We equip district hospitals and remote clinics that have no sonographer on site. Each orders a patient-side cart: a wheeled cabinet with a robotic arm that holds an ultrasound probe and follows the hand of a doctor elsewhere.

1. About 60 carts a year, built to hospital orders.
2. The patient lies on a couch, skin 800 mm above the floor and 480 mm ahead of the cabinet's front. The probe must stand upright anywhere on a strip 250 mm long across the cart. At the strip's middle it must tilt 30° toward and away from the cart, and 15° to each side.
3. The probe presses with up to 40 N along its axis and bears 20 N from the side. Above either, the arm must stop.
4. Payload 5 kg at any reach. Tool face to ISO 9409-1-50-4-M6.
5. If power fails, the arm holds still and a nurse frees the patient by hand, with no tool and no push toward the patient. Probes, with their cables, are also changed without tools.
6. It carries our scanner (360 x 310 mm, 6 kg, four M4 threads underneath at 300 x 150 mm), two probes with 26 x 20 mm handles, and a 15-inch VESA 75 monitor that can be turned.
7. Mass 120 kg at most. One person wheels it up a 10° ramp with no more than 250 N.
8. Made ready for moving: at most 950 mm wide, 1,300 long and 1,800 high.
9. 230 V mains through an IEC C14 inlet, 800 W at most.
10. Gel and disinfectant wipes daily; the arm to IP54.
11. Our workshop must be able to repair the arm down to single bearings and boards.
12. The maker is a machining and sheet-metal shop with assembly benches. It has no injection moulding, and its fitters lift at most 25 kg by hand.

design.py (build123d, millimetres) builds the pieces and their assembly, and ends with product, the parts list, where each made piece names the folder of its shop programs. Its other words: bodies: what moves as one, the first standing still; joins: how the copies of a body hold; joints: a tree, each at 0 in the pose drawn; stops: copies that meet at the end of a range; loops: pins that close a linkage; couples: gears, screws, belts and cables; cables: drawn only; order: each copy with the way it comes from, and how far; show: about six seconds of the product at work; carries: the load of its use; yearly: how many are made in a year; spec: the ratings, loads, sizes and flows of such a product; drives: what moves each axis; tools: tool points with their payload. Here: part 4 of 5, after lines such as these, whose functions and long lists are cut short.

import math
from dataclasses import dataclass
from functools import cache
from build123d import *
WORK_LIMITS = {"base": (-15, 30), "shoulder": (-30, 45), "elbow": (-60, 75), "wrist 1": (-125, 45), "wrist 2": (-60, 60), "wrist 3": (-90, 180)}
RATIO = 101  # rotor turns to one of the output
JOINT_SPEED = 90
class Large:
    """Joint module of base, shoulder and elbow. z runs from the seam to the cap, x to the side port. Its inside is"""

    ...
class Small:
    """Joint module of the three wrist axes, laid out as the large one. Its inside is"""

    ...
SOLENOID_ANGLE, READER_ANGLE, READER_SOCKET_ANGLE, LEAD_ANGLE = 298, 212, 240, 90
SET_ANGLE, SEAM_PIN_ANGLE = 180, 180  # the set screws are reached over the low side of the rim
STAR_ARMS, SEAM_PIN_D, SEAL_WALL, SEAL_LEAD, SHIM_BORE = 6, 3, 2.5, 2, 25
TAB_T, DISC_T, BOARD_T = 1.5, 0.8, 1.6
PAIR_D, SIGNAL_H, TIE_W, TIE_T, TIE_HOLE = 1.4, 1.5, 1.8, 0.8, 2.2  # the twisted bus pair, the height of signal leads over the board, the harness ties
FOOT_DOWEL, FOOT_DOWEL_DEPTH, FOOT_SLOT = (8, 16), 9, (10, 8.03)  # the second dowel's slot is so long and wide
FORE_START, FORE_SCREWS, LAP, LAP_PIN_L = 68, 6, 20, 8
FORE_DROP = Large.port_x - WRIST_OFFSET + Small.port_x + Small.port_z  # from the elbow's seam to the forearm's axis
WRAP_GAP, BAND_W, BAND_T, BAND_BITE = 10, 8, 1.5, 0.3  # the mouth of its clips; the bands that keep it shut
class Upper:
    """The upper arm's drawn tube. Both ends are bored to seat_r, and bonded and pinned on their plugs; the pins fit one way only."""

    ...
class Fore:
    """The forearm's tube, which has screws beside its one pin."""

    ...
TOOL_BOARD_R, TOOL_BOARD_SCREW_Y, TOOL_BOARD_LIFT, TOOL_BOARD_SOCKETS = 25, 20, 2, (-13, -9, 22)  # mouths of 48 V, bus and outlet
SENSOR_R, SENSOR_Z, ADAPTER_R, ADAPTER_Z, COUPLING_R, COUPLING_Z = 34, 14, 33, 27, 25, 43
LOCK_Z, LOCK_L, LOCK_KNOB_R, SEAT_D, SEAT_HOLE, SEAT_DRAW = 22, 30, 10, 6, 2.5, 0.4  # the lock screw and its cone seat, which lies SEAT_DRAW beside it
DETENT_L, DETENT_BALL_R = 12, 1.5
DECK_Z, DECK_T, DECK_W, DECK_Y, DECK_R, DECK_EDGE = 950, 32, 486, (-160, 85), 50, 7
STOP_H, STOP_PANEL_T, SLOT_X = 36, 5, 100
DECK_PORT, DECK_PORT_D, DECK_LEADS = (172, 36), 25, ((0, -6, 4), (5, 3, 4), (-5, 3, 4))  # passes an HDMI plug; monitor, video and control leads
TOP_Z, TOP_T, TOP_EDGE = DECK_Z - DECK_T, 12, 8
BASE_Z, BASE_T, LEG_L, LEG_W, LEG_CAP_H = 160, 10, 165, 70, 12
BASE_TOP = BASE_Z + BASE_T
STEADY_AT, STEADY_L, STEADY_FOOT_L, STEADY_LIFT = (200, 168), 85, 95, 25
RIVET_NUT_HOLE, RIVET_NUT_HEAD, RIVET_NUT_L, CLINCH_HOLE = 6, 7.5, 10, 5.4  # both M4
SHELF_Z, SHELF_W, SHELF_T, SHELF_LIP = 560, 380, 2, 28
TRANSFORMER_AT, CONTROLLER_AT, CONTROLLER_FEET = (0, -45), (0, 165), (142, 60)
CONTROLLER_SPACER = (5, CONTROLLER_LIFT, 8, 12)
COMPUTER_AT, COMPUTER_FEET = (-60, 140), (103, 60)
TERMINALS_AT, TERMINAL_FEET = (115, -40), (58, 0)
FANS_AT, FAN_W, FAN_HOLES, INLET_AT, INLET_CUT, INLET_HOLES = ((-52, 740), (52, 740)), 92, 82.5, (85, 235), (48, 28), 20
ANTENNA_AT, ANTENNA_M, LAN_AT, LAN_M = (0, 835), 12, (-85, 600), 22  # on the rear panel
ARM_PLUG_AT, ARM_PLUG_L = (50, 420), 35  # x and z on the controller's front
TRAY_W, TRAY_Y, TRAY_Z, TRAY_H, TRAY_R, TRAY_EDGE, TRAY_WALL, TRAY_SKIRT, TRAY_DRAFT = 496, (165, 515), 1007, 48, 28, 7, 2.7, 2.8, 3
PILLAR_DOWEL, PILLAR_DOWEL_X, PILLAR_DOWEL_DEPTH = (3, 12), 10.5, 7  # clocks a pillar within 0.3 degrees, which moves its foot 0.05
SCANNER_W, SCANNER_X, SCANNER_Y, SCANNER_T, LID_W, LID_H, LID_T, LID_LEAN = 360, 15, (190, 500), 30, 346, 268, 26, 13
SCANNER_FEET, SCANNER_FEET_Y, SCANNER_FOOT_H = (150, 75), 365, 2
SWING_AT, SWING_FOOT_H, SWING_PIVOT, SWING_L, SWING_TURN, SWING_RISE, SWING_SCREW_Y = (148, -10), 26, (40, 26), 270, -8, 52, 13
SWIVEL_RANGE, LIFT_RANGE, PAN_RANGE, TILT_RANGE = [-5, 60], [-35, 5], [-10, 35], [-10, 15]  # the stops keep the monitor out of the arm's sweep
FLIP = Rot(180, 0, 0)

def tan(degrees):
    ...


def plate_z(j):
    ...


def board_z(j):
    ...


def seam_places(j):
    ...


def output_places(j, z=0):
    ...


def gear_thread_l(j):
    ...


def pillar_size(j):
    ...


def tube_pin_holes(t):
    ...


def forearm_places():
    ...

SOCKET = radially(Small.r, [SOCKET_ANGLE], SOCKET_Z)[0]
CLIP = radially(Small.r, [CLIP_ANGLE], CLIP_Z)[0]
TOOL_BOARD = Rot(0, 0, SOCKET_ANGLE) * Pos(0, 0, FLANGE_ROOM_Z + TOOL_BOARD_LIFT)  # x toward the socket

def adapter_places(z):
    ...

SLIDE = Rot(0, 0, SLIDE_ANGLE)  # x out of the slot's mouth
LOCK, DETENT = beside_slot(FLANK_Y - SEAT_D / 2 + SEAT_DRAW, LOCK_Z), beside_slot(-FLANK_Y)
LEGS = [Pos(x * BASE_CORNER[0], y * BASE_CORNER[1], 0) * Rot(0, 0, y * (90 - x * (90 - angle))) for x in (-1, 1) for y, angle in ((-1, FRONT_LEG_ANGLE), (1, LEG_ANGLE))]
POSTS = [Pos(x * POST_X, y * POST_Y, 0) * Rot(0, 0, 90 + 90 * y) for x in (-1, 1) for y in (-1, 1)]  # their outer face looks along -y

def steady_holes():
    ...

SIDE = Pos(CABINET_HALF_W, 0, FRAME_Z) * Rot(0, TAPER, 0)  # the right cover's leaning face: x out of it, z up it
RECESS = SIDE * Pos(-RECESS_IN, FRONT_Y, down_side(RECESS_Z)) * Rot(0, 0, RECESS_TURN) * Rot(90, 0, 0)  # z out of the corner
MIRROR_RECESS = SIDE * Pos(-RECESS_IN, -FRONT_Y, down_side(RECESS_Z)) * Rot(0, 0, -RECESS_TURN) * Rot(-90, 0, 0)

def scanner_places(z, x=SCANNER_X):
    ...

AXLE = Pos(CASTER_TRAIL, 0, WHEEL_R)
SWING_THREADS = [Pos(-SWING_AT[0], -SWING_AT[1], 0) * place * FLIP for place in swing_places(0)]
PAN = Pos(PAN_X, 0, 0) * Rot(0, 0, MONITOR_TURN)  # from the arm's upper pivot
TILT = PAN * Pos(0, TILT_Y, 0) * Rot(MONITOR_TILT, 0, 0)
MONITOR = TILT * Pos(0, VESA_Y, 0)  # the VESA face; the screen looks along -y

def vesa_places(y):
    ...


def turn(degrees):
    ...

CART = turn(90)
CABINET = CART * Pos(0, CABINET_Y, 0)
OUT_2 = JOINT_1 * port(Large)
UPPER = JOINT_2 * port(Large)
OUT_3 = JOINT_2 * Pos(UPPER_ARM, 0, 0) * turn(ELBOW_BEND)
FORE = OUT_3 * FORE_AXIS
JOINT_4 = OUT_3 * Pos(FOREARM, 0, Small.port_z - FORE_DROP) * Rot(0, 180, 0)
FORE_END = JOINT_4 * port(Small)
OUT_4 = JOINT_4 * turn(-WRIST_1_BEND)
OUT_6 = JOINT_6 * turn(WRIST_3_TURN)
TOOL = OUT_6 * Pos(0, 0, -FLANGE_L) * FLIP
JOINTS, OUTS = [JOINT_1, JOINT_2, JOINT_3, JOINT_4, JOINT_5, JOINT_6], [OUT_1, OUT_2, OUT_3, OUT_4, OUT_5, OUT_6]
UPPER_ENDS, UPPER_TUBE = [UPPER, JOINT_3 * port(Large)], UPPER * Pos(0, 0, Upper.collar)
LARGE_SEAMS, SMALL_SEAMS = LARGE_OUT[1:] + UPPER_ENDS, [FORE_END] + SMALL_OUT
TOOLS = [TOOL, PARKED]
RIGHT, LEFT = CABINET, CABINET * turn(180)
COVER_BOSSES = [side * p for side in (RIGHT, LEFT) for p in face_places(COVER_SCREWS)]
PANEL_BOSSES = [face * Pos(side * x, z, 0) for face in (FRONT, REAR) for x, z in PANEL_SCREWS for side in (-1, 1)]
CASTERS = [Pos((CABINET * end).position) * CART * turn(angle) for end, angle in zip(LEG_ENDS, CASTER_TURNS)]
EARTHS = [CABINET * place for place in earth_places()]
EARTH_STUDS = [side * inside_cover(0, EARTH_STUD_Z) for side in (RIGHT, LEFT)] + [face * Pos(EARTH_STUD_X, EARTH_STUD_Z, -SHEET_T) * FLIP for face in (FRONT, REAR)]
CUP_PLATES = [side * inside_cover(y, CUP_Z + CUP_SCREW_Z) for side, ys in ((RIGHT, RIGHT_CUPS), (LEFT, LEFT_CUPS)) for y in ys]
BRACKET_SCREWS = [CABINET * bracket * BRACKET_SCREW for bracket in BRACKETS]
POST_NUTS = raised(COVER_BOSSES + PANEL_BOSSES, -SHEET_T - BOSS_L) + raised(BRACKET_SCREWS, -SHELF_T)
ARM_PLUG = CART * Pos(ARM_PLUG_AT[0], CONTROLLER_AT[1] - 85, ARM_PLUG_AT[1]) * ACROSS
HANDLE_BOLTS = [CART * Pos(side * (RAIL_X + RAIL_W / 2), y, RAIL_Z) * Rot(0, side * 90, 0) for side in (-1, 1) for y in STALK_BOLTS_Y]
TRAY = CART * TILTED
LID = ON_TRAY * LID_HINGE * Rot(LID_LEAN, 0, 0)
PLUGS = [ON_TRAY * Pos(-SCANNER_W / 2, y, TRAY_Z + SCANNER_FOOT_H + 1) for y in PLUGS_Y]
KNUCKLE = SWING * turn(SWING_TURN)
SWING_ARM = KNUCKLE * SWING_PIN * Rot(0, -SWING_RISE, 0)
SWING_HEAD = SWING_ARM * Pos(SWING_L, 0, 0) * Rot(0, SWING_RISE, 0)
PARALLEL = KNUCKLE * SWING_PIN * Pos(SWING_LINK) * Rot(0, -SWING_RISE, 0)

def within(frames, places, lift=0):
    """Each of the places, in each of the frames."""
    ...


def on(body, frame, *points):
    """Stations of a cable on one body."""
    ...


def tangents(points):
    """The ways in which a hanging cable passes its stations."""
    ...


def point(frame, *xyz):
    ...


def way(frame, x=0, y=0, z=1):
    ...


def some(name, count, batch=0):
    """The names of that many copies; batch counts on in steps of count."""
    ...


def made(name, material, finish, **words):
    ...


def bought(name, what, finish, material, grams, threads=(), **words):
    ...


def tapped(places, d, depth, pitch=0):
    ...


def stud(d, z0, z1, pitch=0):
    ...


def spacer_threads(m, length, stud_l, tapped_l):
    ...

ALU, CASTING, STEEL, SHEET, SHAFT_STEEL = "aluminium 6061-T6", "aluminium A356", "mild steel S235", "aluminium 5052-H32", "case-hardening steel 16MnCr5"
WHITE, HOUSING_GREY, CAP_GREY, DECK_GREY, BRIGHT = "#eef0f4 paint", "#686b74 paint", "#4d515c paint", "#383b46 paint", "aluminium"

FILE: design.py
SCANNER, SWING_UNIT, SCREEN_UNIT = "portable ultrasound scanner 24 V 120 W with two probe connectors", "monitor swing arm with gas spring, parallel link and friction joints, VESA 75", "medical monitor 15 inch with speaker, 24 V 25 W"
CASTER, STOP, SENSOR = "twin-wheel locking caster 125 mm, M12 stem, 100 kg", "emergency stop button 22 mm, two NC contacts", "six-axis force sensor 200 N with two separate channels, 24 V 2 W"
CONTROLLER = "arm controller with two-channel safety board and force input, 48 V 600 W supply and keyed 20 A arm plug, 230 V"
HOOK_AND_LOOP = f"hook-and-loop cable tie {BAND_W} mm"


def module_pieces(j):
    n, large = j.name, j is Large
    gear = f"strain wave reducer unit with sealed crossed roller bearing, size {25 if large else 14}, 100:1"
    motor = "frameless brushless motor 48 V, 76 mm, 1.5 Nm, 4 Nm peak" if large else "frameless brushless motor 48 V, 44 mm, 0.2 Nm, 0.6 Nm peak"
    magnet = f"pull solenoid with return spring and locking pin, 48 V 2 W, stroke {j.pin_stroke} mm"
    encoder, grams = "optical motor encoder 3.3 V, absolute within a turn, disc and read head", lambda a, b: a if large else b
    standard = {"gear screw": f"ISO4762 M{j.gear_m}x{j.gear_l}", "output screw": f"ISO4762 M{j.gear_m}x{j.out_l}", "seam screw": f"ISO10642 M{j.seam_m}x{j.seam_l}",
                "plate screw": f"ISO4762 M{j.plate_m}x{j.plate_l}", "tab screw": f"ISO4762 M{j.unit_m}x{j.unit_l}", "board screw": f"ISO4762 M{j.pillar_m}x6",
                "cap screw": f"ISO4762 M{j.cap_m}x{j.cap_l}", **{f"bearing {side}": f"BEARING {grams(6805, 6802)}" for side in ("inner", "outer")},
                **{f"tube bearing {side}": f"BEARING {grams(6803, 6800)}" for side in ("inner", "outer")}, "seam pin": f"ISO2338 {SEAM_PIN_D}x{j.seam_pin_l}",
                **{f"{name} O-ring": "ORING {:g}x{:g}".format(*size) for name, size in (("seam", j.seam_ring), ("face", j.face_ring), ("brim", j.brim_ring))}}
    spring = lambda s: f"wave spring {s.bore:g} x {s.outside:g}, {s.turns}-turn, free height {s.free:g}, {s.newtons} N at {s.fitted:g}"
    set_screw = (f"cone-point set screw ISO 4027 M{j.set_m}x{j.set_l}", "blackened steel", "steel", grams(0.15, 0.08), stud(j.set_m, (j.set_m - j.set_hole) / 2, j.set_l - j.set_hole / 2))
    return {**{f"{n} {name}": {"bought": what} for name, what in standard.items()},
            **made(f"{n} output flange", ALU, BRIGHT), **made(f"{n} glide ring", "acetal (POM)", "white plastic"), **made(f"{n} wire tube", SHAFT_STEEL, "steel"),
            **made(f"{n} rotor shaft", SHAFT_STEEL, "steel"), **made(f"{n} bearing plate", ALU, BRIGHT), **made(f"{n} brake star", "stainless steel 304", "stainless steel"),
            **made(f"{n} encoder hub", ALU, BRIGHT), **made(f"{n} drive board", "FR4", "green"), **made(f"{n} gasket", "foam", "black rubber"), **made(f"{n} cap", "PA12", CAP_GREY),
            **made(f"{n} thrust washer", "stainless spring steel 301", "stainless steel"), **made(f"{n} ring carrier", ALU, BRIGHT),
            **bought(f"{n} brake lining", "resin-bonded friction lining {} x {} x {}, ground, dry friction 0.3 to 0.4 on steel".format(*j.lining), "#5a4632 plastic", "bakelite", grams(0.4, 0.12)),
            **bought(f"{n} hub screw", *set_screw), **bought(f"{n} carrier screw", *set_screw), **bought(f"{n} harness tie", "cable tie 1.8 mm", "white plastic", "PA6", 0.1, flexible=True),
            **bought(f"{n} shaft seal", "radial shaft seal {} x {} x {}".format(*j.shaft_seal), "black rubber", "rubber NBR", grams(2, 0.8)),
            **bought(f"{n} tube seal", "radial shaft seal {} x {} x {}".format(*j.tube_seal), "black rubber", "rubber NBR", grams(1.3, 0.8)),
            **bought(f"{n} flexspline", gear, "steel", "steel", grams(520, 170)), **bought(f"{n} wave generator", gear, "steel", "steel", grams(230, 55)),
            **bought(f"{n} gear output", gear, "steel", "steel", grams(560, 185), tapped(output_places(j, j.web_t), j.gear_m, gear_thread_l(j))),
            **bought(f"{n} stator", motor, "copper", "steel", grams(480, 90)), **bought(f"{n} rotor", motor, "blackened steel", "steel", grams(155, 28)),
            **bought(f"{n} band", f"flat sealing ring NBR {0.95 * 2 * j.neck_r:.0f} x {j.band_w:g} x {j.band_t:g}", "black rubber", "rubber NBR", grams(6, 2)),
            **bought(f"{n} rotor washer", spring(j.rotor_spring), "steel", "spring steel", grams(1, 0.4), flexible=True),
            **bought(f"{n} star washer", spring(j.star_spring), "steel", "spring steel", grams(4, 0.8), flexible=True),
            **bought(f"{n} lead grommet", f"rubber grommet for a {j.lead_d + 1.5:g} mm hole", "black rubber", "rubber", 0.1),
            **bought(f"{n} solenoid", magnet, "zinc steel", "steel", grams(18, 6)), **bought(f"{n} brake pin", magnet, "steel", "steel", grams(1.5, 0.9)),
            **bought(f"{n} encoder head", encoder, "black plastic", "PBT-GF30", grams(4, 2)), **bought(f"{n} code disc", encoder, "chrome", "stainless steel 304", grams(12, 3)),
            **bought(f"{n} magnet ring", "magnetic encoder ring 30 x 16, two nonius tracks of 32 and 31 pole pairs", "blackened steel", "steel", 3),
            **bought(f"{n} pillar", f"hexagon spacer M{j.pillar_m} x {j.pillar_l}, male and female", "brass", "brass", grams(4, 2.5), spacer_threads(*pillar_size(j)))}


# Cap screws of the arm are class 12.9, those of the probe holders A4-70. Every metric screw without a lock nut is set with thread locker,
# but for the covers', the thumb screw and the clamps', which are opened for cleaning
STANDARD = {"Leg cap screw": "TAPPING 3.5x19", "Steady bolt": "ISO4762 M12x25", "Steady nut": "ISO4035 M12", "Transformer bolt": "ISO4762 M8x90", "Controller screw": "ISO4762 M5x12",
            "Earth nut": "ISO7040 M5", "Shelf nut": "CLINCH M4", "Bracket nut": "CLINCH M4", "Unit screw": "ISO4762 M4x6", "Top screw": "ISO10642 M4x25",
            "Deck bolt": "ISO4762 M8x35", "Camera screw": "ISO4762 M3x10", "Fan screw": "ISO4762 M4x35", "Fan nut": "ISO10511 M4", "Inlet screw": "ISO4762 M3x10",
            "Inlet nut": "ISO10511 M3", "Cup screw": "TAPPING 3.5x16",
            "Pillar bolt": "ISO4762 M6x20", "Tray screw": "ISO10642 M6x16", "Scanner screw": "ISO4762 M4x16", "Swing screw": "ISO4762 M6x16", "Monitor screw": "ISO4762 M4x10",
            "Foot bolt": "ISO4762 M8x45", "Foot dowel": "ISO2338 {}x{}".format(*FOOT_DOWEL), "Foot gear screw": "ISO4762 M4x20", "Upper tube pin": "ISO2338 5x8", "Forearm pin": "ISO2338 3x8",
            "Flange dowel": "ISO2338 6x10", "Sensor screw": "ISO4762 M6x16", "Adapter screw": "ISO4762 M4x12", "Pillar dowel": "ISO2338 {}x{}".format(*PILLAR_DOWEL),
            "Tool board screw": "ISO4762 M2.5x8", "Clip screw": "ISO4762 M3x8", "Handle bolt": "ISO4762 M8x50"}

PIECES = {
    **{name: {"bought": what} for name, what in STANDARD.items()}, "Forearm screw": {"bought": "ISO10642 M3x10", "finish": "zinc steel"},
    "Stem screw": {"bought": "ISO4762 M3x20", "finish": "stainless steel"}, "Clamp screw": {"bought": "ISO4762 M2.5x20", "finish": "stainless steel"},
    **made("Base plate", STEEL, DECK_GREY), **made("Post", STEEL, DECK_GREY), **made("Rail", STEEL, DECK_GREY), **made("Arm plate", STEEL, DECK_GREY),
    **made("Leg cap", "PA12", CAP_GREY), **made("Steady post", ALU, BRIGHT, threads=[t for h in steady_holes() for t in tapped(h.places, h.d, h.depth)]),
    **made("Front leg cap", "PA12", CAP_GREY), **made("Handle stalk", STEEL, HOUSING_GREY), **made("Handle bar", STEEL, HOUSING_GREY),
    **made("Shelf", SHEET, BRIGHT), **made("Shelf bracket", "galvanised steel DX51D", "zinc steel"), **made("Cup plate", "galvanised steel DX51D", "zinc steel"),
    **made("Top cover", "ABS", "#eef0f4 plastic"), **made("Deck", ALU, DECK_GREY), **made("Right cover", SHEET, WHITE), **made("Left cover", SHEET, WHITE),
    **made("Front panel", SHEET, WHITE), **made("Rear panel", SHEET, WHITE), **made("Recess", "PA12", "#b9bfcc paint"), **made("Screw boss", "PA12", "white plastic"),
    **made("Cup", "PA12", "#cfd0dc paint"), **made("Cup liner", "PA12", "#7fb82e paint"), **made("Short tray pillar", ALU, BRIGHT), **made("Long tray pillar", ALU, BRIGHT),
    **made("Tray plate", "aluminium 5052-H32", BRIGHT),
    **made("Tray", "ABS", "#eef0f4 plastic"), **made("Foot", ALU, DECK_GREY), **made("Base housing", CASTING, HOUSING_GREY, folder="arm_housing"), **made("Arm housing", CASTING, HOUSING_GREY),
    **made("Wrist housing", CASTING, HOUSING_GREY), **made("Upper tube", ALU, BRIGHT), **made("Elbow", CASTING, HOUSING_GREY), **made("Forearm tube", ALU, BRIGHT),
    **made("Upper tube end", ALU, HOUSING_GREY), **made("Tool board", "FR4", "green"),
    **made("Forearm end", ALU, BRIGHT), **made("Tool flange", ALU, BRIGHT), **made("Adapter", ALU, BRIGHT), **made("Coupling", ALU, BRIGHT), **made("Clamp body", ALU, BRIGHT),
    **made("Clamp lid", ALU, BRIGHT), **made("Probe liner", "silicone", "#e6e2ee rubber"), **module_pieces(Large), **module_pieces(Small),
    **bought("Caster stem", CASTER, "zinc steel", "steel", 110, stud(12, BASE_Z, BASE_TOP)), **bought("Caster fork", CASTER, "#c4c6cc plastic", "PA6", 330),
    **bought("Caster wheels", CASTER, "#b4b6be plastic", "PA6", 300), **bought("Caster tyre", CASTER, "#45464b plastic", "PA6", 80),
    **bought("Steady foot", "levelling foot 44 mm, M12", "blackened steel", "steel", 130, stud(12, 24, STEADY_FOOT_L)),
    **bought("Transformer", "medical isolating transformer 230 V 800 VA with thermal fuse", "black plastic", "steel", 7200),
    **bought("Arm controller", CONTROLLER, "#9a9da3 paint", "steel", 7500), **bought("Arm plug", CONTROLLER, "black plastic", "PA6", 30),
    **{name: spec for screw, length in (("Cover screw", 16), ("Bracket screw", 12), ("Shelf screw", 8))
       for name, spec in bought(screw, f"flanged button head screw ISO 7380-2 M4x{length}", "blackened steel", "steel", 0.8 + 0.08 * length, stud(4, 0, -length)).items()},
    **bought("Handle plug", "ribbed end plug for a 32 x 2 tube", "#45464b plastic", "LDPE", 5),
    **bought("Antenna", "5G panel-mount antenna with two coaxial leads", "black plastic", "ABS", 90, stud(ANTENNA_M, 0, -12, 1)),
    **bought("Antenna nut", "panel nut M12x1", "brass", "brass", 4, tapped([Pos(0, 0, 4)], ANTENNA_M, 4, 1)),
    **bought("LAN socket", "RJ45 panel feed-through with medical network isolator", "black plastic", "PA6", 25, stud(LAN_M, 0, -22, 1)),
    **bought("LAN nut", "panel nut M22x1", "black plastic", "PA6", 3, tapped([Location()], LAN_M, 5, 1)),
    **bought("Earth lug", "ring terminal M5", "brass", "brass", 0.8), **bought("Computer", "fanless computer with capture card 24 V 60 W", "#2c2e33 paint", "aluminium", 2100),
    **bought("Supply", "medical power supply 230 V to 24 V 250 W", "aluminium", "aluminium", 750), **bought("Network terminal", "5G terminal 24 V 12 W", "#2c2e33 paint", "aluminium", 420),
    **bought("Terminal rail", "terminal blocks and fuses on a 35 mm rail, in a drip-proof box with side entries", "#9a9da3 plastic", "PA6", 220),
    **bought("Stop switch", STOP, "#d9dbe0 plastic", "PA6", 45, stud(22, 0, -22, 1)), **bought("Stop knob", STOP, "#e8351f plastic", "PA6", 12),
    **bought("Stop nut", "panel nut M22x1", "black plastic", "PA6", 3, tapped([Location()], 22, 5, 1)),
    **bought("Push button", "push button 19 mm, 24 V", "stainless steel", "stainless steel 304", 18, stud(19, 0, -16, 1)),
    **bought("Post nut", "countersunk rivet nut M4, grip 1.5 to 3.5", "zinc steel", "steel", 1.4, tapped([Pos(0, 0, -4)], 4, RIVET_NUT_L - 4), set=True),
    **bought("Rail nut", "countersunk rivet nut M4, grip 1.5 to 3.5", "zinc steel", "steel", 1.4, tapped([Pos(0, 0, -4)], 4, RIVET_NUT_L - 4), set=True),
    **bought("Earth stud", "earthing weld stud M5x10 with flange", "copper", "steel", 2.3, stud(5, 0.8, 10)),
    **bought("Skin stud", "aluminium earthing weld stud M5x10 with flange", "aluminium", "aluminium", 0.8, stud(5, 0.8, 10)),
    **bought("Shelf grommet", "rubber grommet for a 50 mm hole", "black rubber", "rubber", 3), **bought("Deck grommet", "split sealing grommet for a 25 mm hole, three cables", "black rubber", "rubber", 6),
    **bought("Top grommet", "split sealing grommet for a 22 mm hole, two cables", "black rubber", "rubber", 7),
    **bought("Tray grommet", "rubber grommet for a 22 mm hole", "black rubber", "rubber", 2),
    **bought("Camera", "USB camera with microphone 5 V 2 W", "black plastic", "ABS", 110),
    **bought("Fan", "fan 92 mm 24 V 2 W", "black plastic", "PBT-GF30", 95),
    **bought("Mains inlet", "IEC C14 inlet with switch, fuses and filter, 250 V 6 A", "black plastic", "PA6", 120),
    **bought("Scanner base", SCANNER, "#4a4c55 plastic", "PC-ABS", 3700, tapped([p * FLIP for p in scanner_places(TRAY_Z, 0)], 4, 10)),
    **bought("Scanner keys", SCANNER, "#c8ccd8 plastic", "PC-ABS", 250), **bought("Scanner handle", SCANNER, "#a5d85a plastic", "PC-ABS", 100),
    **bought("Scanner lid", SCANNER, "#d8dae2 plastic", "PC-ABS", 1200), **bought("Scanner lid back", SCANNER, "#80869a paint", "aluminium", 200),
    **bought("Scanner screen", SCANNER, "#14161c plastic", "glass", 200), **bought("Probe plug", SCANNER, "#e2e4ea plastic", "PC-ABS", 190),
    **bought("Swing foot", SWING_UNIT, WHITE, "aluminium", 150, tapped(SWING_THREADS, 6, 12)),
    **bought("Swing knuckle", SWING_UNIT, WHITE, "aluminium", 160), **bought("Swing arm", SWING_UNIT, WHITE, "aluminium", 1000), **bought("Swing head", SWING_UNIT, WHITE, "aluminium", 80),
    **bought("Swing link", SWING_UNIT, "zinc steel", "steel", 85), **bought("Swing yoke", SWING_UNIT, WHITE, "aluminium", 55), **bought("Swing plate", SWING_UNIT, WHITE, "aluminium", 85),
    **bought("Monitor", SCREEN_UNIT, "#eef0f4 plastic", "PC-ABS", 2100, tapped(vesa_places(0), 4, 10)), **bought("Monitor screen", SCREEN_UNIT, "#2a3040 plastic", "glass", 260),
    **bought("Upper arm tie", f"cable strap with open stand-off clip for a {2 * Upper.r} mm tube", "white plastic", "PA6", 3, flexible=True),
    **bought("Forearm tie", f"cable strap with open stand-off clip for a {2 * Fore.r} mm tube", "white plastic", "PA6", 2, flexible=True),
    **bought("Tool socket", "eight-pin M8 socket 30 V 1.5 A", "stainless steel", "brass", 5, stud(8, 0, -8, 1) + stud(8, 2.5, 8, 1)),
    **bought("Socket cap", "sealing cap for an M8 socket, IP67", "stainless steel", "brass", 3, tapped([Pos(0, 0, 2.5) * FLIP], 8, 5.5, 1)),
    **bought("Tool board spacer", "spacer sleeve 2.7 x 5 x 2", "brass", "brass", 0.2), **bought("Cable clip", "screw-on push-in clip for a 5 mm cable", "white plastic", "PA6", 0.4),
    **bought("Force sensor", SENSOR, BRIGHT, "aluminium", 150, tapped(adapter_places(SENSOR_Z), 4, 8)), **bought("Sensor seal", SENSOR, "black plastic", "silicone", 4),
    **bought("Lock screw", "knurled thumb screw M5x30 with cone point, head 20", "stainless steel", "stainless steel 304", 17, stud(5, LOCK_L, 2.5)),
    **bought("Ball plunger", f"ball plunger M5x{DETENT_L} with hexagon socket, 6 N", "stainless steel", "stainless steel 303", 1.3, stud(5, DETENT_L, 0.2)),
    **bought("Large brake shim", f"shim ring DIN 988 {SHIM_BORE} x {Large.star_spring.outside} x {Large.shim_t}", "steel", "steel", 1.8),
    **bought("Controller spacer", "hexagon spacer M{} x {}, male and female".format(*CONTROLLER_SPACER), "zinc steel", "steel", 8, spacer_threads(*CONTROLLER_SPACER)),
    **bought("Wrap band", HOOK_AND_LOOP, "#e8351f plastic", "fabric", 0.3), **bought("Cable band", HOOK_AND_LOOP, "#e8351f plastic", "fabric", 0.15),
    **bought("Linear probe", "linear ultrasound probe 5 to 12 MHz", "#e6e2ee plastic", "PC-ABS", 90), **bought("Convex probe", "convex ultrasound probe 2.5 to 5 MHz", "#e6e2ee plastic", "PC-ABS", 120),
}

AXES = ["base", "shoulder", "elbow", "wrist 1", "wrist 2", "wrist 3"]
LINKS = ["cart", "turret", "upper arm", "forearm", "wrist link 1", "wrist link 2", "tool"]
HOUSINGS = ["Base housing-1", *some("Arm housing", 2), *some("Wrist housing", 3)]
FLANGES = ["Foot-1", *some("Large output flange", 2), *some("Small output flange", 3)]
OUTPUT_SCREWS = [some("Foot gear screw", Large.out_n)] + [some(f"{j.name} output screw", j.out_n, k) for j, count in ((Large, 2), (Small, 3)) for k in range(count)]
OUTPUT_PINS = [None, *some("Large seam pin", 2), *some("Small seam pin", 4)[1:]]
UP, DOWN = [0, 0, 1], [0, 0, -1]
TO_RIGHT, TO_LEFT, TO_REAR, TO_FRONT = (way(CART, x, y, 0) for x, y in ((1, 0), (-1, 0), (0, 1), (0, -1)))


def step(copies, toward, travel):
    return {"put": [copies] if isinstance(copies, str) else copies, "from": toward, "travel": travel}


def round_corner(copies, *moves):
    """A step whose way out is several straight moves, each a direction and a length."""
    return {"put": [copies] if isinstance(copies, str) else copies, "path": [[round(v * length, 3) for v in toward] for toward, length in moves]}


def one_by_one(copies, places, travel):
    """Screws that each come in along their own axis."""
    return [step(copy, way(place), travel) for copy, place in zip(copies, places)]


def group(name, first, *steps):
    return {"group": name, "steps": [{"put": [first] if isinstance(first, str) else first}, *steps]}


class ArmAxis:
    """One of the arm's six axes: its copies, the links that carry them, and how it is put together."""

    def __init__(self, k):
        self.k, self.name, self.j, self.frame = k, AXES[k], Large if k < 3 else Small, JOINTS[k]
        self.rides = k < 2  # the housing turns with the outer link
        self.housing_link, self.output_link = (LINKS[k + 1], LINKS[k]) if self.rides else (LINKS[k], LINKS[k + 1])
        self.rotor, self.star, self.pin = self.name + " rotor", self.name + " brake", self.name + " brake pin"
        self.rear, self.front = way(self.frame), way(self.frame, z=-1)
        self.shims = self.all("brake shim", 1) if self.j.shim_t else []

    def all(self, name, count):
        return some(f"{self.j.name} {name}", count, self.k % 3)

    def one(self, name):
        return self.all(name, 1)[0]

    def bodies(self):
        fixed = {"flexspline": 1, "gear screw": self.j.gear_n, "stator": 1, "bearing outer": 2, "rotor washer": 1, "bearing plate": 1, "plate screw": 4, "lead grommet": 1, "solenoid": 1, "encoder head": 1,
                 "tab screw": 4, "pillar": 3, "drive board": 1, "board screw": 3, "gasket": 1, "cap": 1, "cap screw": 4, "shaft seal": 1, "brim O-ring": 1, "harness tie": 2}
        spinning = ["wave generator", "rotor", "rotor shaft", "star washer", "encoder hub", "hub screw", "code disc", "tube bearing outer", "tube seal"]
        turning = ["gear output", "glide ring", "seam O-ring", "face O-ring", "wire tube", "tube bearing inner", "magnet ring", "ring carrier", "carrier screw"]
        return {self.housing_link: [HOUSINGS[self.k], *[copy for name, count in fixed.items() for copy in self.all(name, count)]],
                self.output_link: [FLANGES[self.k], *OUTPUT_SCREWS[self.k], *map(self.one, turning)],
                self.rotor: [*map(self.one, spinning), *self.all("bearing inner", 2), *self.all("thrust washer", 2), *self.all("brake lining", 2), *self.shims],
                self.star: [self.one("brake star")], self.pin: [self.one("brake pin")]}

    def joins(self):
        """The rotor bearings' outer rings slide in their seats, under the wave spring's preload."""
        one, shaft = self.one, self.one("rotor shaft")
        return [[one("stator"), HOUSINGS[self.k], "glue"], [one("rotor"), shaft, "glue"], [one("wave generator"), shaft, "press"], *[[inner, shaft, "press"] for inner in self.all("bearing inner", 2)],
                [one("shaft seal"), HOUSINGS[self.k], "press"], [one("tube seal"), one("wave generator"), "press"], *[[tie, one("drive board"), "tie"] for tie in self.all("harness tie", 2)],
                [one("code disc"), one("encoder hub"), "glue"], [one("tube bearing outer"), one("encoder hub"), "press"], [one("magnet ring"), one("ring carrier"), "glue"],
                *[[lining, washer, "glue"] for lining, washer in zip(self.all("brake lining", 2), self.all("thrust washer", 2))],
                [one("wire tube"), FLANGES[self.k], "press"]]  # against its shoulder, with retaining compound too

    def joints(self):
        axis = self.front if self.k in (1, 2) else self.rear
        return [{"name": self.name, "type": "hinge", "on": LINKS[self.k], "moves": LINKS[self.k + 1], "at": point(self.frame), "axis": axis, "range": list(WORK_LIMITS[self.name])},
                {"name": self.rotor, "type": "hinge", "on": self.housing_link, "moves": self.rotor, "at": point(self.frame, 0, 0, self.j.port_z), "axis": axis},
                {"name": self.star, "type": "hinge", "on": self.rotor, "moves": self.star, "at": point(self.frame, 0, 0, self.j.star_z), "axis": axis,
                 "holds_by": [self.all("brake lining", 2)[1], self.one("brake star")]},  # the star slips a little when the pin strikes it
                {"name": self.pin, "type": "slide", "on": self.housing_link, "moves": self.pin, "at": point(self.frame * turn(SOLENOID_ANGLE), self.j.solenoid[0], 0, self.j.star_z + self.j.star_t / 2),
                 "axis": way(self.frame * turn(SOLENOID_ANGLE), -1, 0, 0), "range": [0, self.j.pin_stroke], "holds_by": [self.one("solenoid"), self.one("brake pin")]}]

    def couple(self):
        ratio, spline = (-RATIO, "flexspline") if self.rides else (RATIO, "gear output")
        return {"follows": self.rotor, "drive": self.name, "ratio": ratio, "between": [self.one("wave generator"), self.one(spline)], "unit": True}

    def drive(self):
        return {"joint": self.name, "by": [self.one("stator"), self.one("rotor")], "rated": self.j.rated, "peak": self.j.peak, "speed": JOINT_SPEED, "brake": True}

    def groups(self):
        one, rear, front, far = self.one, self.rear, self.front, self.j.cap_z + 20
        front_bearing, rear_bearing = map(list, zip(self.all("bearing inner", 2), self.all("bearing outer", 2)))
        (lower_washer, upper_washer), (lower_lining, upper_lining), side = self.all("thrust washer", 2), self.all("brake lining", 2), way(self.frame * turn(SET_ANGLE), 1, 0, 0)
        from_rear = lambda *copies: [step(copy, rear, far) for copy in copies]
        motor = from_rear(one("stator"), f"@{self.name} shaft", one("rotor washer"), one("bearing plate"), self.all("plate screw", 4), one("lead grommet"))
        # The wave generator is pressed on while the shaft's bare rear end stands on an anvil, so that no ball takes the force
        gear = [step(copies, front, far) for copies in (one("shaft seal"), f"@{self.name} gear", self.all("gear screw", self.j.gear_n))]
        brake = [*from_rear(f"@{self.name} lower disc", one("brake star"), f"@{self.name} upper disc", one("star washer"), *self.shims, [one("solenoid"), one("brake pin"), one("encoder head")],
                            self.all("tab screw", 4), f"@{self.name} hub"), step(one("hub screw"), side, self.j.r)]
        clocking = [step(OUTPUT_PINS[self.k], way(OUTS[self.k] * turn(SEAM_PIN_ANGLE), 1, 0, 0), 15)] if self.k else []
        return [group(f"{self.name} shaft", one("rotor shaft"), step(one("rotor"), front, far), step(front_bearing, front, far), step(rear_bearing, rear, far)),
                group(f"{self.name} gear", [one("flexspline"), one("gear output"), one("wave generator")], step(one("brim O-ring"), rear, 10), step([one("face O-ring"), one("tube seal")], front, 15)),
                group(f"{self.name} lower disc", lower_washer, step(lower_lining, rear, 10)), group(f"{self.name} upper disc", upper_washer, step(upper_lining, front, 10)),
                group(f"{self.name} hub", one("encoder hub"), step(one("code disc"), rear, 20), step([one("tube bearing inner"), one("tube bearing outer")], rear, 20)),
                group(f"{self.name} ring", one("ring carrier"), step(one("magnet ring"), rear, 10)),
                group(f"{self.name} output", FLANGES[self.k], step(one("wire tube"), rear, 20), step(one("glide ring"), rear, far), {"put": [one("seam O-ring")], "in_place": "opened"}, *clocking),
                group(f"{self.name} module", HOUSINGS[self.k], *motor, *gear, *brake, *(self.output_and_board() if self.k else []))]

    def output_and_board(self):
        """The base gets these once the shoulder is screwed to it, as the foot would be in the driver's way."""
        far, side = self.j.cap_z + 20, way(self.frame * turn(SET_ANGLE), 1, 0, 0)
        return [step(f"@{self.name} output", self.front, far), step(OUTPUT_SCREWS[self.k], self.front, 40), step(f"@{self.name} ring", self.rear, 40), step(self.one("carrier screw"), side, self.j.r),
                *[step(copies, self.rear, far) for copies in (self.all("pillar", 3), self.one("drive board"), self.all("board screw", 3))]]

    def closing(self):
        """Once the links are joined, the harness is threaded with its plugs on, plugged in from above and tied."""
        return [{"put": self.all("harness tie", 2), "in_place": "tied"}, *[step(copies, self.rear, 50) for copies in (self.one("gasket"), self.one("cap"), self.all("cap screw", 4))]]


ARM = [ArmAxis(k) for k in range(6)]


def seam(j, k):
    return some(f"{j.name} seam screw", j.seam_n, k) + some(f"{j.name} seam pin", 1, k) + some(f"{j.name} band", 1, k)


def seam_steps(j, k):
    frame = (LARGE_SEAMS if j is Large else SMALL_SEAMS)[k]
    return [*one_by_one(seam(j, k)[:j.seam_n], within([frame], seam_places(j)), 20), {"put": seam(j, k)[-1:], "in_place": "opened"}]


def holder(k):
    """The copies of a probe in its clamp."""
    return [*[f"{name}-{k + 1}" for name in ("Coupling", "Clamp body", "Clamp lid")], ("Linear probe-1", "Convex probe-1")[k],
            *[copy for name in ("Stem screw", "Probe liner", "Clamp screw") for copy in some(name, 2, k)]]


def holder_group(k):
    coupling, body, lid, head = holder(k)[:4]
    side, front = way(TOOLS[k], 0, 1, 0), way(TOOLS[k], 0, -1, 0)
    return group(f"holder {k + 1}", body, step(some("Probe liner", 2, k)[0], side, 30), step(head, side, 40), step(some("Probe liner", 2, k)[1], side, 30), step(lid, side, 30),
                 step(some("Clamp screw", 2, k), side, 30), step(coupling, way(TOOLS[k], z=-1), 20), step(some("Stem screw", 2, k), front, 30))


BODIES = {
    "cart": [], "turret": seam(Large, 0), "upper arm": ["Upper tube-1", *some("Upper arm tie", 2), *some("Wrap band", 2), *some("Upper tube end", 2), *some("Upper tube pin", 6), *seam(Large, 2), *seam(Large, 3)],
    "forearm": ["Elbow-1", "Forearm tube-1", "Forearm end-1", *some("Forearm tie", 2), *some("Wrap band", 2, 1), *some("Forearm screw", 2 * FORE_SCREWS), *some("Forearm pin", 2), *seam(Large, 1), *seam(Small, 0)],
    "wrist link 1": seam(Small, 1), "wrist link 2": seam(Small, 2),
    "tool": ["Tool flange-1", "Tool socket-1", "Flange dowel-1", "Force sensor-1", "Sensor seal-1", "Adapter-1", "Lock screw-1", "Ball plunger-1", *some("Sensor screw", 4), *some("Adapter screw", 4),
             "Socket cap-1", "Tool board-1", *some("Tool board spacer", 2), *some("Tool board screw", 2), "Cable clip-1", "Clip screw-1", *seam(Small, 3), *holder(0)],
    "scanner lid": ["Scanner lid-1", "Scanner lid back-1", "Scanner screen-1"], "swing knuckle": ["Swing knuckle-1"], "swing arm": ["Swing arm-1"],
    "swing link": ["Swing link-1"], "swing head": ["Swing head-1"], "swing yoke": ["Swing yoke-1"], "monitor": ["Swing plate-1", "Monitor-1", "Monitor screen-1", *some("Monitor screw", 4)],
    **{f"caster {k + 1}": [f"Caster fork-{k + 1}"] for k in range(4)}, **{f"wheel {k + 1}": [f"Caster wheels-{k + 1}", *some("Caster tyre", 2, k)] for k in range(4)},
}
for axis in ARM:
    for link, copies in axis.bodies().items():
        BODIES[link] = BODIES.get(link, []) + copies

SKINS = {"Right cover-1": some("Screw boss", 6), "Left cover-1": some("Screw boss", 6, 1), "Front panel-1": some("Screw boss", 4, 3), "Rear panel-1": some("Screw boss", 4, 4)}
POST_OF_NUT = [min(range(4), key=lambda k: ((CABINET * POSTS[k]).position - place.position).length) for place in POST_NUTS]
TRAY_PILLARS = dict(zip(some("Short tray pillar", 2) + some("Long tray pillar", 2), some("Pillar dowel", 4)))
JOINS = [
    *[join for axis in ARM for join in axis.joins()],
    *[[f"Post-{k + 1}", other, "weld"] for k in range(4) for other in ("Base plate-1", f"Rail-{k // 2 + 1}")], *[[rail, "Arm plate-1", "weld"] for rail in some("Rail", 2)],  # MIG fillets
    *[[stalk, "Handle bar-1", "weld"] for stalk in some("Handle stalk", 2)],  # tacked on the frame that they will fit
    *[[plug, "Handle bar-1", "press"] for plug in some("Handle plug", 2)], *[[f"Bracket nut-{k + 1}", f"Shelf bracket-{k + 1}", "press"] for k in range(4)],
    *[[boss, skin, "glue"] for skin, bosses in SKINS.items() for boss in bosses],
    *[[stud_, skin, "weld"] for stud_, skin in zip(some("Skin stud", len(SKINS)) + some("Earth stud", len(EARTHS)), [*SKINS, *["Base plate-1"] * len(EARTHS)])],  # stud welds, masked for the coat
    *[[f"Post nut-{n + 1}", f"Post-{k + 1}", "stake"] for n, k in enumerate(POST_OF_NUT)], *[[f"Rail nut-{n + 1}", f"Rail-{n // 2 + 1}", "stake"] for n in range(4)],
    *[[nut_, "Shelf-1", "press"] for nut_ in some("Shelf nut", 14)], *[[plate, skin, "glue"] for plate, skin in zip(some("Cup plate", 3), ("Right cover-1", "Left cover-1", "Left cover-1"))],
    ["Top grommet-1", "Top cover-1", "press"], ["Deck grommet-1", "Deck-1", "press"],
    ["Recess-1", "Right cover-1", "glue"], ["Recess-2", "Left cover-1", "glue"], *[[f"Cup liner-{k}", f"Cup-{k}", "rests"] for k in (1, 2, 3)], ["Coupling-2", "Cup liner-2", "rests"],
    *[[pin_, "Deck-1", "press"] for pin_ in some("Foot dowel", 2)], ["Flange dowel-1", "Tool flange-1", "press"], *[[pin_, post, "press"] for post, pin_ in TRAY_PILLARS.items()],
    ["Forearm tube-1", "Elbow-1", "glue"], ["Forearm tube-1", "Forearm end-1", "glue"],
    *[["Upper tube-1", end, "glue"] for end in some("Upper tube end", 2)], *[[pin_, f"Upper tube end-{k + 1}", "press"] for k in range(2) for pin_ in some("Upper tube pin", 3, k)],
    *[[pin_, spigot, "press"] for pin_, spigot in zip([*some("Large seam pin", 4), *some("Small seam pin", 4), *some("Forearm pin", 2)],
                                                      [*FLANGES[1:3], *some("Upper tube end", 2), "Forearm end-1", *FLANGES[3:], "Elbow-1", "Forearm end-1"])],
    *[[tie, "Upper tube-1", "tie"] for tie in some("Upper arm tie", 2)], *[[tie, "Forearm tube-1", "tie"] for tie in some("Forearm tie", 2)],
]


def hand_joint(name, on, moves, frame, axis, travel, pair):
    return {"name": name, "type": "hinge", "on": on, "moves": moves, "at": point(frame), "axis": way(frame, *axis), "range": travel, "holds_by": pair}

MONITOR_JOINTS = [
    hand_joint("monitor swivel", "cart", "swing knuckle", KNUCKLE * Pos(0, 0, SWING_FOOT_H), (0, 0, 1), SWIVEL_RANGE, ["Swing foot-1", "Swing knuckle-1"]),
    hand_joint("monitor lift", "swing knuckle", "swing arm", SWING_ARM, (0, -1, 0), LIFT_RANGE, ["Swing knuckle-1", "Swing arm-1"]),
    *[{"name": name, "type": "hinge", "on": body, "moves": moves, "at": point(frame), "axis": way(frame, 0, side, 0), "range": LIFT_RANGE}
      for name, body, moves, frame, side in (("monitor level", "swing arm", "swing head", SWING_HEAD, 1), ("monitor link", "swing knuckle", "swing link", PARALLEL, -1))],
    hand_joint("monitor pan", "swing head", "swing yoke", SWING_HEAD * PAN, (0, 0, 1), PAN_RANGE, ["Swing head-1", "Swing yoke-1"]),
    hand_joint("monitor tilt", "swing yoke", "monitor", SWING_HEAD * TILT, (1, 0, 0), TILT_RANGE, ["Swing yoke-1", "Swing plate-1"]),
]
HAND_JOINTS = [
    hand_joint("lid", "cart", "scanner lid", LID, (-1, 0, 0), [-10, 90 + LID_LEAN], ["Scanner base-1", "Scanner lid-1"]),
    *MONITOR_JOINTS,
    *[{"name": f"swivel {k + 1}", "type": "hinge", "on": "cart", "moves": f"caster {k + 1}", "at": point(c, 0, 0, BASE_Z - 20), "axis": UP} for k, c in enumerate(CASTERS)],
    *[{"name": f"roll {k + 1}", "type": "hinge", "on": f"caster {k + 1}", "moves": f"wheel {k + 1}", "at": point(c * AXLE), "axis": way(c, 0, 1, 0)} for k, c in enumerate(CASTERS)],
]


def boss_steps(skin, places):
    """A skin gets its earth stud with lug and nut, and its bosses."""
    k = list(SKINS).index(skin)
    return [*[step(f"{name}-{k + 1}", way(EARTH_STUDS[k]), 15) for name in ("Skin stud", "Earth lug", "Earth nut")], *[step(boss, way(place, z=-1), 10) for boss, place in zip(SKINS[skin], places)]]


ORDER = [
    *[g for axis in ARM for g in axis.groups()], holder_group(0), holder_group(1),
    *[group(name, end, step(pin_, way(frame * turn(SEAM_PIN_ANGLE), 1, 0, 0), 15)) for name, end, pin_, frame in (
        ("lower end", "Upper tube end-1", "Large seam pin-3", UPPER_ENDS[0]), ("upper end", "Upper tube end-2", "Large seam pin-4", UPPER_ENDS[1]), ("wrist end", "Forearm end-1", "Small seam pin-1", FORE_END))],
    group("upper link", "Upper tube-1", step("@lower end", way(UPPER, z=-1), 30), step("@upper end", way(UPPER), 30),
          *one_by_one(some("Upper tube pin", 6), within([UPPER_TUBE], tube_pin_holes(Upper).places), 15)),
    group("flange", "Tool flange-1", step("Tool socket-1", way(OUT_6 * SOCKET), 20), step("Socket cap-1", way(OUT_6 * SOCKET), 20), step("Flange dowel-1", way(TOOL), 20),
          *[step(copies, way(OUT_6), 30) for copies in (some("Tool board spacer", 2), "Tool board-1", some("Tool board screw", 2))]),
    group("arm", "@base module", step("@shoulder module", way(OUT_2), 30), *seam_steps(Large, 0), *ARM[0].output_and_board(),
          step("@upper link", way(UPPER), 20), *seam_steps(Large, 2), step("@elbow module", way(UPPER), 20), *seam_steps(Large, 3),
          step("Elbow-1", way(OUT_3, z=-1), 30), *seam_steps(Large, 1), step("Forearm tube-1", way(FORE), 30), step("@wrist end", way(FORE), 30),
          *one_by_one(some("Forearm pin", 2) + some("Forearm screw", 2 * FORE_SCREWS), within([FORE], tube_pin_holes(Fore).places + forearm_places()), 15),
          step("@wrist 1 module", way(FORE), 20), *seam_steps(Small, 0), step("@wrist 2 module", ARM[3].front, 20), *seam_steps(Small, 1),
          step("@wrist 3 module", ARM[4].front, 20), *seam_steps(Small, 2), step("@flange", way(TOOL), 20), *seam_steps(Small, 3), *[s for axis in ARM for s in axis.closing()]),
    group("right cover", "Right cover-1", *boss_steps("Right cover-1", COVER_BOSSES[:6]), step("Recess-1", way(RIGHT * RECESS, z=-1), 30),
          step("Cup plate-1", way(CUP_PLATES[0]), 20), step("Cup-1", TO_RIGHT, 20), step(some("Cup screw", 2), way(RIGHT * SIDE, -1, 0, 0), 20), step("Cup liner-1", UP, 80)),
    group("left cover", "Left cover-1", *boss_steps("Left cover-1", COVER_BOSSES[6:]), step("Recess-2", way(LEFT * MIRROR_RECESS, z=-1), 30),
          step(["Cup plate-2", "Cup plate-3"], way(CUP_PLATES[1]), 20), step(["Cup-2", "Cup-3"], TO_LEFT, 20),
          step(some("Cup screw", 6)[2:], way(LEFT * SIDE, -1, 0, 0), 20), step(["Cup liner-2", "Cup liner-3"], UP, 80)),
    group("front panel", "Front panel-1", *boss_steps("Front panel-1", PANEL_BOSSES[:4]),
          step("Mains inlet-1", TO_FRONT, 60), step(some("Inlet screw", 2), TO_FRONT, 20), step(some("Inlet nut", 2), TO_REAR, 60)),
    group("rear panel", "Rear panel-1", *boss_steps("Rear panel-1", PANEL_BOSSES[4:]), step(some("Fan", 2), TO_FRONT, 30), step(some("Fan screw", 8), TO_REAR, 40),
          step(some("Fan nut", 8), TO_FRONT, 20), step(["Antenna-1", "LAN socket-1"], TO_REAR, 40), step(["Antenna nut-1", "LAN nut-1"], TO_FRONT, 40)),
    group("handle", "Handle bar-1", step("Handle stalk-1", TO_LEFT, 130), step("Handle stalk-2", TO_RIGHT, 130), step("Handle plug-1", TO_RIGHT, 20), step("Handle plug-2", TO_LEFT, 20)),
    *[group(f"bracket {k + 1}", f"Shelf bracket-{k + 1}", step(f"Bracket nut-{k + 1}", DOWN, 30)) for k in range(4)],
    *[group(f"pillar {k + 1}", post, step(pin_, way(TRAY), 15)) for k, (post, pin_) in enumerate(TRAY_PILLARS.items())],
    group("tray", "Tray plate-1", *[step(f"@pillar {k + 1}", way(TRAY, z=-1), 20) for k in range(4)], step(some("Tray screw", 4), way(TRAY), 30), step("Tray-1", way(TRAY), 60),
          step("Tray grommet-1", way(TRAY), 20), step(["Scanner base-1", "Scanner keys-1", "Scanner handle-1", *some("Probe plug", 2), *BODIES["scanner lid"]], way(TRAY), 20),
          step(some("Scanner screw", 4), way(TRAY, z=-1), 62)),
    group("shelf", "Shelf-1", step(some("Shelf nut", 14), DOWN, 10), step("Shelf grommet-1", UP, 10)),
    group("top", "Top cover-1", step(["Stop switch-1", "Stop knob-1"], UP, 60), step("Stop nut-1", DOWN, 50), step("Top grommet-1", UP, 20)),
    group("deck", "Deck-1", step(some("Push button", 2), UP, 30), step("Deck grommet-1", UP, 20), step(some("Foot dowel", 2), UP, 20)),
    group("frame", "Base plate-1", step(some("Earth stud", len(EARTHS)), UP, 20), step(some("Post", 4), UP, 20), step(some("Rail", 2), UP, 20), step("Arm plate-1", UP, 20)),
    {"put": ["@frame"]}, *one_by_one(some("Post nut", len(POST_NUTS)), POST_NUTS, 15), step(some("Rail nut", 4), UP, 15),
    step(some("Steady post", 4), DOWN, 20), round_corner(some("Steady bolt", 2), (UP, 40), (TO_LEFT, 150)), round_corner(some("Steady bolt", 2, 1), (UP, 40), (TO_RIGHT, 150)),
    step(some("Steady nut", 4), DOWN, 20), step(some("Steady foot", 4), DOWN, 50),
    *[step([f"Caster stem-{k + 1}", f"Caster fork-{k + 1}", f"Caster wheels-{k + 1}", *some("Caster tyre", 2, k)], DOWN, 40) for k in range(4)],  # while a spanner reaches their hexagons
    *[round_corner(f"Earth {name}-{k}", (UP, 20), (side, 200)) for name in ("lug", "nut") for k, side in enumerate([TO_RIGHT] * 3 + [TO_LEFT, TO_FRONT, TO_REAR], len(SKINS) + 1)],
    step("@top", UP, 70), step(some("Top screw", 4), UP, 30), step("@handle", TO_REAR, 200), *one_by_one(some("Handle bolt", 4), HANDLE_BOLTS, 60),
    step("@deck", UP, 30), step(some("Deck bolt", 4), UP, 50), step("@arm", UP, 40), step(some("Foot bolt", 4), DOWN, 70),
    step([f"Swing {name}-1" for name in ("foot", "knuckle", "arm", "link", "head", "yoke", "plate")], UP, 20), step(some("Swing screw", 2), DOWN, 100),
    step("@tray", UP, 30), step(some("Pillar bolt", 4), DOWN, 70),
    step(["Force sensor-1", "Sensor seal-1"], way(TOOL), 20), step(some("Sensor screw", 4), way(TOOL), 30), step("Adapter-1", way(TOOL), 20),
    step(some("Adapter screw", 4), way(TOOL), 30), step("@holder 1", way(TOOL * SLIDE, 1, 0, 0), 65), step("Lock screw-1", way(TOOL * LOCK), 40), step("Ball plunger-1", way(TOOL * DETENT), 30),
    step("Cable clip-1", way(OUT_6 * CLIP), 15), step("Clip screw-1", way(OUT_6 * CLIP), 15), {"put": some("Upper arm tie", 2) + some("Forearm tie", 2) + some("Wrap band", 4), "in_place": "tied"},
    round_corner("Transformer-1", (UP, 20), (TO_FRONT, 300)), round_corner("Transformer bolt-1", (UP, 100), (TO_FRONT, 200)),
    round_corner(some("Controller spacer", 2), (UP, 30), (TO_LEFT, 200)), round_corner(some("Controller spacer", 2, 1), (UP, 30), (TO_RIGHT, 200)),
    round_corner(["Arm controller-1", "Arm plug-1"], (UP, 30), (TO_RIGHT, 450)),
    round_corner(some("Controller screw", 2), (UP, 30), (TO_LEFT, 200)), round_corner(some("Controller screw", 2, 1), (UP, 30), (TO_RIGHT, 200)),
    *one_by_one([f"@bracket {k + 1}" for k in range(4)], BRACKET_SCREWS, 15), *one_by_one(some("Bracket screw", 4), BRACKET_SCREWS, 30),
    round_corner("@shelf", (UP, 40), (TO_RIGHT, 450)), step(some("Shelf screw", 4), UP, 15),
    round_corner(["Computer-1", "Supply-1"], (UP, 10), (TO_LEFT, 350)), round_corner(["Network terminal-1", "Terminal rail-1"], (UP, 10), (TO_RIGHT, 300)),
    round_corner(some("Unit screw", 14), (UP, 90), (TO_RIGHT, 450)),
    step(["Monitor-1", "Monitor screen-1"], way(SWING_HEAD * MONITOR, 0, -1, 0), 30), step(some("Monitor screw", 4), way(SWING_HEAD * MONITOR, 0, 1, 0), 15),
    step("Camera-1", TO_FRONT, 60), step(some("Camera screw", 2), UP, 20),
    step("@right cover", TO_RIGHT, 130), step("@left cover", TO_LEFT, 130), step("@front panel", TO_FRONT, 40), round_corner("@rear panel", (TO_REAR, 40), (DOWN, 45), (TO_REAR, 300)),
    *one_by_one(some("Cover screw", 20), COVER_BOSSES + PANEL_BOSSES, 45),
    *[round_corner(copy, (UP, 25), (way(CABINET * leg, 1, 0, 0), 200)) for copy, leg in zip(some("Front leg cap", 2) + some("Leg cap", 2), LEGS[::2] + LEGS[1::2])], step(some("Leg cap screw", 8), DOWN, 30),
    step("@holder 2", UP, 90), {"put": some("Cable band", 3), "in_place": "tied"},
]


def cable(d, finish, stations):
    return {"d": d, "finish": finish, "through": [[body, [round(v, 2) for v in at], [round(v, 4) for v in along.normalized()]] for body, at, along in stations]}


def laid(d, corners, finish="black rubber"):
    """A cable in straight runs, with bends of three diameters at the corners."""
    stations = [(*corners[0], corners[1][1] - corners[0][1])]
    for (_, before), (body, at), (_, after) in zip(corners, corners[1:], corners[2:]):
        coming, going = (at - before).normalized(), (after - at).normalized()
        back = 3 * d * tan(coming.get_angle(going) / 2)
        stations += [(body, at - coming * back, coming), (body, at + going * back, going)]
    stations.append((*corners[-1], corners[-1][1] - corners[-2][1]))
    return cable(d, finish, [s for s, following in zip(stations, stations[1:]) if (s[1] - following[1]).length > 0.5] + stations[-1:])


def hung(d, points, finish):
    """A cable that hangs in a smooth curve through its points."""
    return cable(d, finish, [(*station, along) for station, along in zip(points, tangents(points))])


def continued(first, second):
    """One cable from two runs that meet."""
    return {**first, "through": first["through"][:-1] + second["through"]}


def in_cart(d, *points, finish="black rubber"):
    return laid(d, on("cart", CART, *points), finish)


def lane_y(cores, lane):
    """The harness is three loose strands: the bus pair (lane 0) between the two power cores."""
    return lane * (cores.core_d + PAIR_D) / 2


def over_board(j, end, cores, lane):
    """A strand from its socket, through the tie, to where it turns down. end: 0 into the wire tube, 1 toward the port."""
    top, y = board_z(j) + BOARD_T, lane_y(cores, lane)
    z, pole, tie = top + j.core_h, lane * cores.core_pitch / 2, j.tie_x[end]
    if not lane:
        start = [(j.bus_x[end], j.bus_y, top + SIGNAL_H), (j.bus_x[end], 0, z)]
    elif cores is j:
        start = [(j.power_x[end], pole, z), (tie - 5, pole, z), (tie - 1, y, z)]
    else:
        start = [*[(j.wrist_outlet[0] + run, j.wrist_outlet[1] + pole, top + cores.core_h) for run in (0, 5)], (tie - 4, y, z)]
    return [*start, (end * j.riser_r, y, z)]


def through_tube(axis, cores, lane):
    """From a joint's board down its wire tube, where the strands wind round each other as the joint turns."""
    return on(axis.housing_link, axis.frame, *over_board(axis.j, 0, cores, lane)) + on(axis.output_link, OUTS[axis.k], (0, -lane_y(cores, lane), 0))


def through_port(axis, cores, lane):
    j = axis.j
    return on(axis.housing_link, axis.frame, *over_board(j, 1, cores, lane), (j.riser_r, lane_y(cores, lane), j.port_z))


def harness(lane):
    """One strand of each length, from the controller's plug to the tool board."""
    heavy, light = (Large, lane), (Small, lane)
    y, (power_x, bus_x, _), z = lane_y(*heavy), TOOL_BOARD_SOCKETS, BOARD_T + Small.core_h
    supply = on("cart", ARM_PLUG, (y, 0, ARM_PLUG_L), (y, 0, ARM_PLUG_L + 25)) + on("cart", CART, (94 + y, 40, 500), (94 + y, 40, 760), (0, -y, 830))
    tool = on("tool", OUT_6 * TOOL_BOARD, (0, lane, z), *([(power_x, lane, z)] if lane else [(bus_x, 0, z), (bus_x, Small.bus_y, BOARD_T + SIGNAL_H)]))
    lengths = {Large: [supply + through_tube(ARM[0], *heavy)[::-1], through_port(ARM[0], *heavy) + through_tube(ARM[1], *heavy)[::-1], through_port(ARM[1], *heavy) + through_port(ARM[2], *heavy)[::-1]],
               Small: [through_tube(ARM[2], *light) + on("forearm", OUT_3, (0, -lane_y(*light), -FORE_DROP)) + through_port(ARM[3], *light)[::-1],
                       *[through_tube(ARM[k], *light) + through_port(ARM[k + 1], *light)[::-1] for k in (3, 4)], through_tube(ARM[5], *light) + tool]}
    return [laid(cores.core_d if lane else PAIR_D, corners) for cores, runs in lengths.items() for corners in runs]


def joint_leads(axis):
    """The flat leads of motor phases, brake and motor encoder loop round the board's edge, and plug in on top of it."""
    j, top = axis.j, board_z(axis.j) + BOARD_T
    phases = [laid(j.phase_d, on(axis.housing_link, axis.frame * turn(LEAD_ANGLE), (j.lead_r, k * j.phase_d, j.stack[1] + j.winding), (j.lead_r, k * j.phase_d, plate_z(j) + 7),
                                 *[(r, k * j.phase_pitch, z) for r, z in ((j.riser_r, plate_z(j) + 7), (j.riser_r, top + 1), (j.motor_r, top + 1))])) for k in (-1, 0, 1)]
    under, z = board_z(j) - 7, top + SIGNAL_H
    return phases + [laid(1, on(axis.housing_link, axis.frame * turn(unit_angle), (j.unit_holes[0], 0, start), (j.unit_holes[0], 0, under))
                          + on(axis.housing_link, axis.frame * turn(angle), (j.riser_r, 0, under), (j.riser_r, 0, z), (j.socket_r, 0, z)))
                     for unit_angle, start, angle in ((SOLENOID_ANGLE, plate_z(j) + j.unit_h, SOLENOID_ANGLE), (READER_ANGLE, j.shaft_end_z - 1, READER_SOCKET_ANGLE))]


def from_controller(x, y):
    """From a socket in the controller's front to under the shelf's port."""
    return (x, CONTROLLER_AT[1] - 85, 420), (x, y, 420)


def from_terminals(x, z):
    """Out of the terminal box's front and up."""
    return (x, TERMINALS_FRONT, TERMINALS_Z), (x, TERMINALS_FRONT - 14, TERMINALS_Z), (x, TERMINALS_FRONT - 14, z)


def to_computer(x, z):
    """Down in front of the computer and into it."""
    return (x, 30, z), (x, 30, SHELF_Z + 55), (x, COMPUTER_AT[1] - 85, SHELF_Z + 55)


def earth_strap(stud_, base_stud):
    """From a skin to its own stud on the base, with a loop that lets the skin come off."""
    start, end = on("cart", stud_, (5.5, 0, 1.8), (5.5, 0, 30)), on("cart", base_stud, (5.5, 0, 140), (5.5, 0, 1.8))
    return laid(3, [*start, ("cart", start[1][1] + Vector(0, 0, 100)), *end], EARTH)


def under_deck(x, y, slot_y, z):
    """Along the deck's pocket and down through the arm plate's slot."""
    return (x, y, z), (SLOT_X, slot_y, z), (SLOT_X, slot_y, 800)


def through_deck(k, slot_y):
    """Down through the deck's sealing grommet."""
    x, y = DECK_PORT[0] + DECK_LEADS[k][0], DECK_PORT[1] + DECK_LEADS[k][1]
    return (x, y, DECK_Z + 18), *under_deck(x, y, slot_y, TOP_Z + 10)


TERMINALS_FRONT, TERMINALS_REAR, TERMINALS_Z = TERMINALS_AT[1] - 22.5, TERMINALS_AT[1] + 22.5, SHELF_Z + 30
GREY, PALE, EARTH = "#a9a7ad rubber", "#dfe2f0 plastic", "#8fb020 plastic"
PLUG_ENDS = [on("cart", plug, (-96, 0, 13), (-112, 0, 13)) for plug in PLUGS]
# Behind the wrist both cables hang in a free loop that crosses wrist 1 on its axis, so that this joint twists it and takes no length
PROBE_LOOP = [*on("forearm", JOINT_4, (0, 54, 85), (0, 30, 125)), *on("wrist link 1", OUT_4, (0, 0, 140), (-18, -32, 130), (-32, -54, 90), (-34, -56, 45)),
              *on("wrist link 2", TOOL, (-24, 66, -52), (-14, 48, -50))]
SENSOR_LOOP = [*on("forearm", JOINT_4, (-7, 50, 82), (-7, 28, 118)), *on("wrist link 1", OUT_4, (0, 0, 130), (-20, -24, 120), (-32, -42, 86), (-38, -42, 45)),
               *on("wrist link 2", TOOL, (-34, 58, -68), (-50, 25, -92), (-42, -10, -88))]

# Rails
#   230 V, 3.5 A: inlet (switch, fuses, filter) - isolating transformer - terminal rail - arm controller and 24 V supply. Each earth lead has a welded stud and a lock nut of its own
#   48 V, 12.5 A at the supply's limit, though the controller slows the arm at 370 W: arm controller - arm plug - base, shoulder and elbow boards, by 1.5 mm2 FEP cores and XT30 plugs (15 A, 30 A peak)
#   48 V, 6 A peak: 6.3 A fuse on the elbow's board - the three wrist boards - tool board, by 0.5 mm2 FEP cores and Pico-Lock 2.0 plugs (6.5 A)
#         The RS-485 pair runs beside both. Every plug of the harness passes the wire tubes; the plugs are left out, and the strands drawn on to the sockets
#   24 V, 0.6 A: fused, switched and limited on the tool board - tool socket, which is capped and off unless a tool asks for it
#   24 V, 10 A: supply - terminal rail - computer, 5G terminal, scanner, both fans; the monitor by its lead from the computer. The arm controller feeds the force sensor
#   12 V, 5 V and 3.3 V, 0.2 A each: made on every drive board for gate driver, output encoder, and controller, bus and motor encoder
# Drivers and inputs
#   Motors: the three-phase bridge on their joint's board. Large, 8 A, 11 A peak: two 0.5 mm2 cores and two 6.5 A contacts a phase. Small, 1.2 A, 3 A peak: 0.25 mm2 and 3.5 A
#   Brakes: a 48 V switch on that board, by the brake lead, whose three-way plug fits no other socket; they fall in without current. Then the thumb screw is opened, and the holder is pushed sideways out of the adapter
#   Motor encoders: the first of that board's two processors, by the encoder lead. Output encoders: the second, by a nonius chip under the board, over the magnet ring
#         Each reports to a processor of its own on the safety board. Either stops the arm at a joint limit or a safety plane, and when the two encoders disagree, from switch-on
#   Stop button: two channels into the controller's safety board, which has the motors brake to rest and cuts the 48 V after 0.3 s (stop category 1)
#   Force sensor: a channel to each of the safety board's two processors, by its own lead; the computer only gets a copy. Either processor stops the arm over 40 N along the probe or 20 N across it, after 16 ms without a new, counted and checksummed reading
#         or 0.1 s without the computer, and when the force worked out from the motors' currents, a third measure, passes 80 N
#   Camera, push buttons, scanner's video, scanner's remote control (USB), controller and 5G terminal: the computer, each by its own lead
#   Antenna and LAN socket on the rear panel: the 5G terminal
CABLES = [
    *[strand for lane in (-1, 0, 1) for strand in harness(lane)],
    laid(1, on("tool", OUT_6 * TOOL_BOARD, (TOOL_BOARD_SOCKETS[2], 0, BOARD_T + 1)) + on("tool", OUT_6 * SOCKET, (0, 0, -8))),
    *[lead for axis in ARM for lead in joint_leads(axis)],
    # Mains and earth
    in_cart(6.5, (77, -122, 235), (77, -97, 235), (125, -97, 235), (125, -45, 225), (80, -45, 225)),
    in_cart(3, (95, -122, 226), (95, -110, 226), (95, -85, 205), (135, -60, 200), (135, -30, 200), (135, -30, BASE_TOP + 1.8), finish=EARTH),
    *map(earth_strap, EARTH_STUDS, EARTHS[2:]),
    in_cart(3, (135, 10, BASE_TOP + 1.8), (135, 10, 300), (126, 32, 380), (126, 32, TERMINALS_Z), (126, TERMINALS_REAR, TERMINALS_Z), finish=EARTH),
    in_cart(6.5, (45, 0, BASE_TOP + 80), (45, 0, 320), (108, 24, 400), (108, 24, TERMINALS_Z), (108, TERMINALS_REAR, TERMINALS_Z)),
    in_cart(6.5, *from_controller(118, 42), (118, 42, TERMINALS_Z), (118, TERMINALS_REAR, TERMINALS_Z)),
    in_cart(6.5, (78, TERMINALS_REAR, TERMINALS_Z), (78, 32, TERMINALS_Z), (-10, 32, 585), (-10, 8.5, 585)),
    # 24 V
    in_cart(5, (32, -40, 585), (65, -40, 585)),
    in_cart(4, *from_terminals(72, 650), *to_computer(15, 650)),
    in_cart(3, *from_terminals(150, 640), (150, 75, 640), (150, 75, 580), (150, 100, 580)),
    laid(4, on("cart", CART, *from_terminals(80, 690), (-4, 245, 690), (-4, 245, 940)) + on("cart", TRAY, (-4, 249, TRAY_Z + SCANNER_FOOT_H))),
    *[in_cart(3, *from_terminals(x, 665), (-fan_x, 318, 665), (-fan_x, 318, z - FAN_W / 2)) for x, (fan_x, z) in zip((142, 134), FANS_AT)],
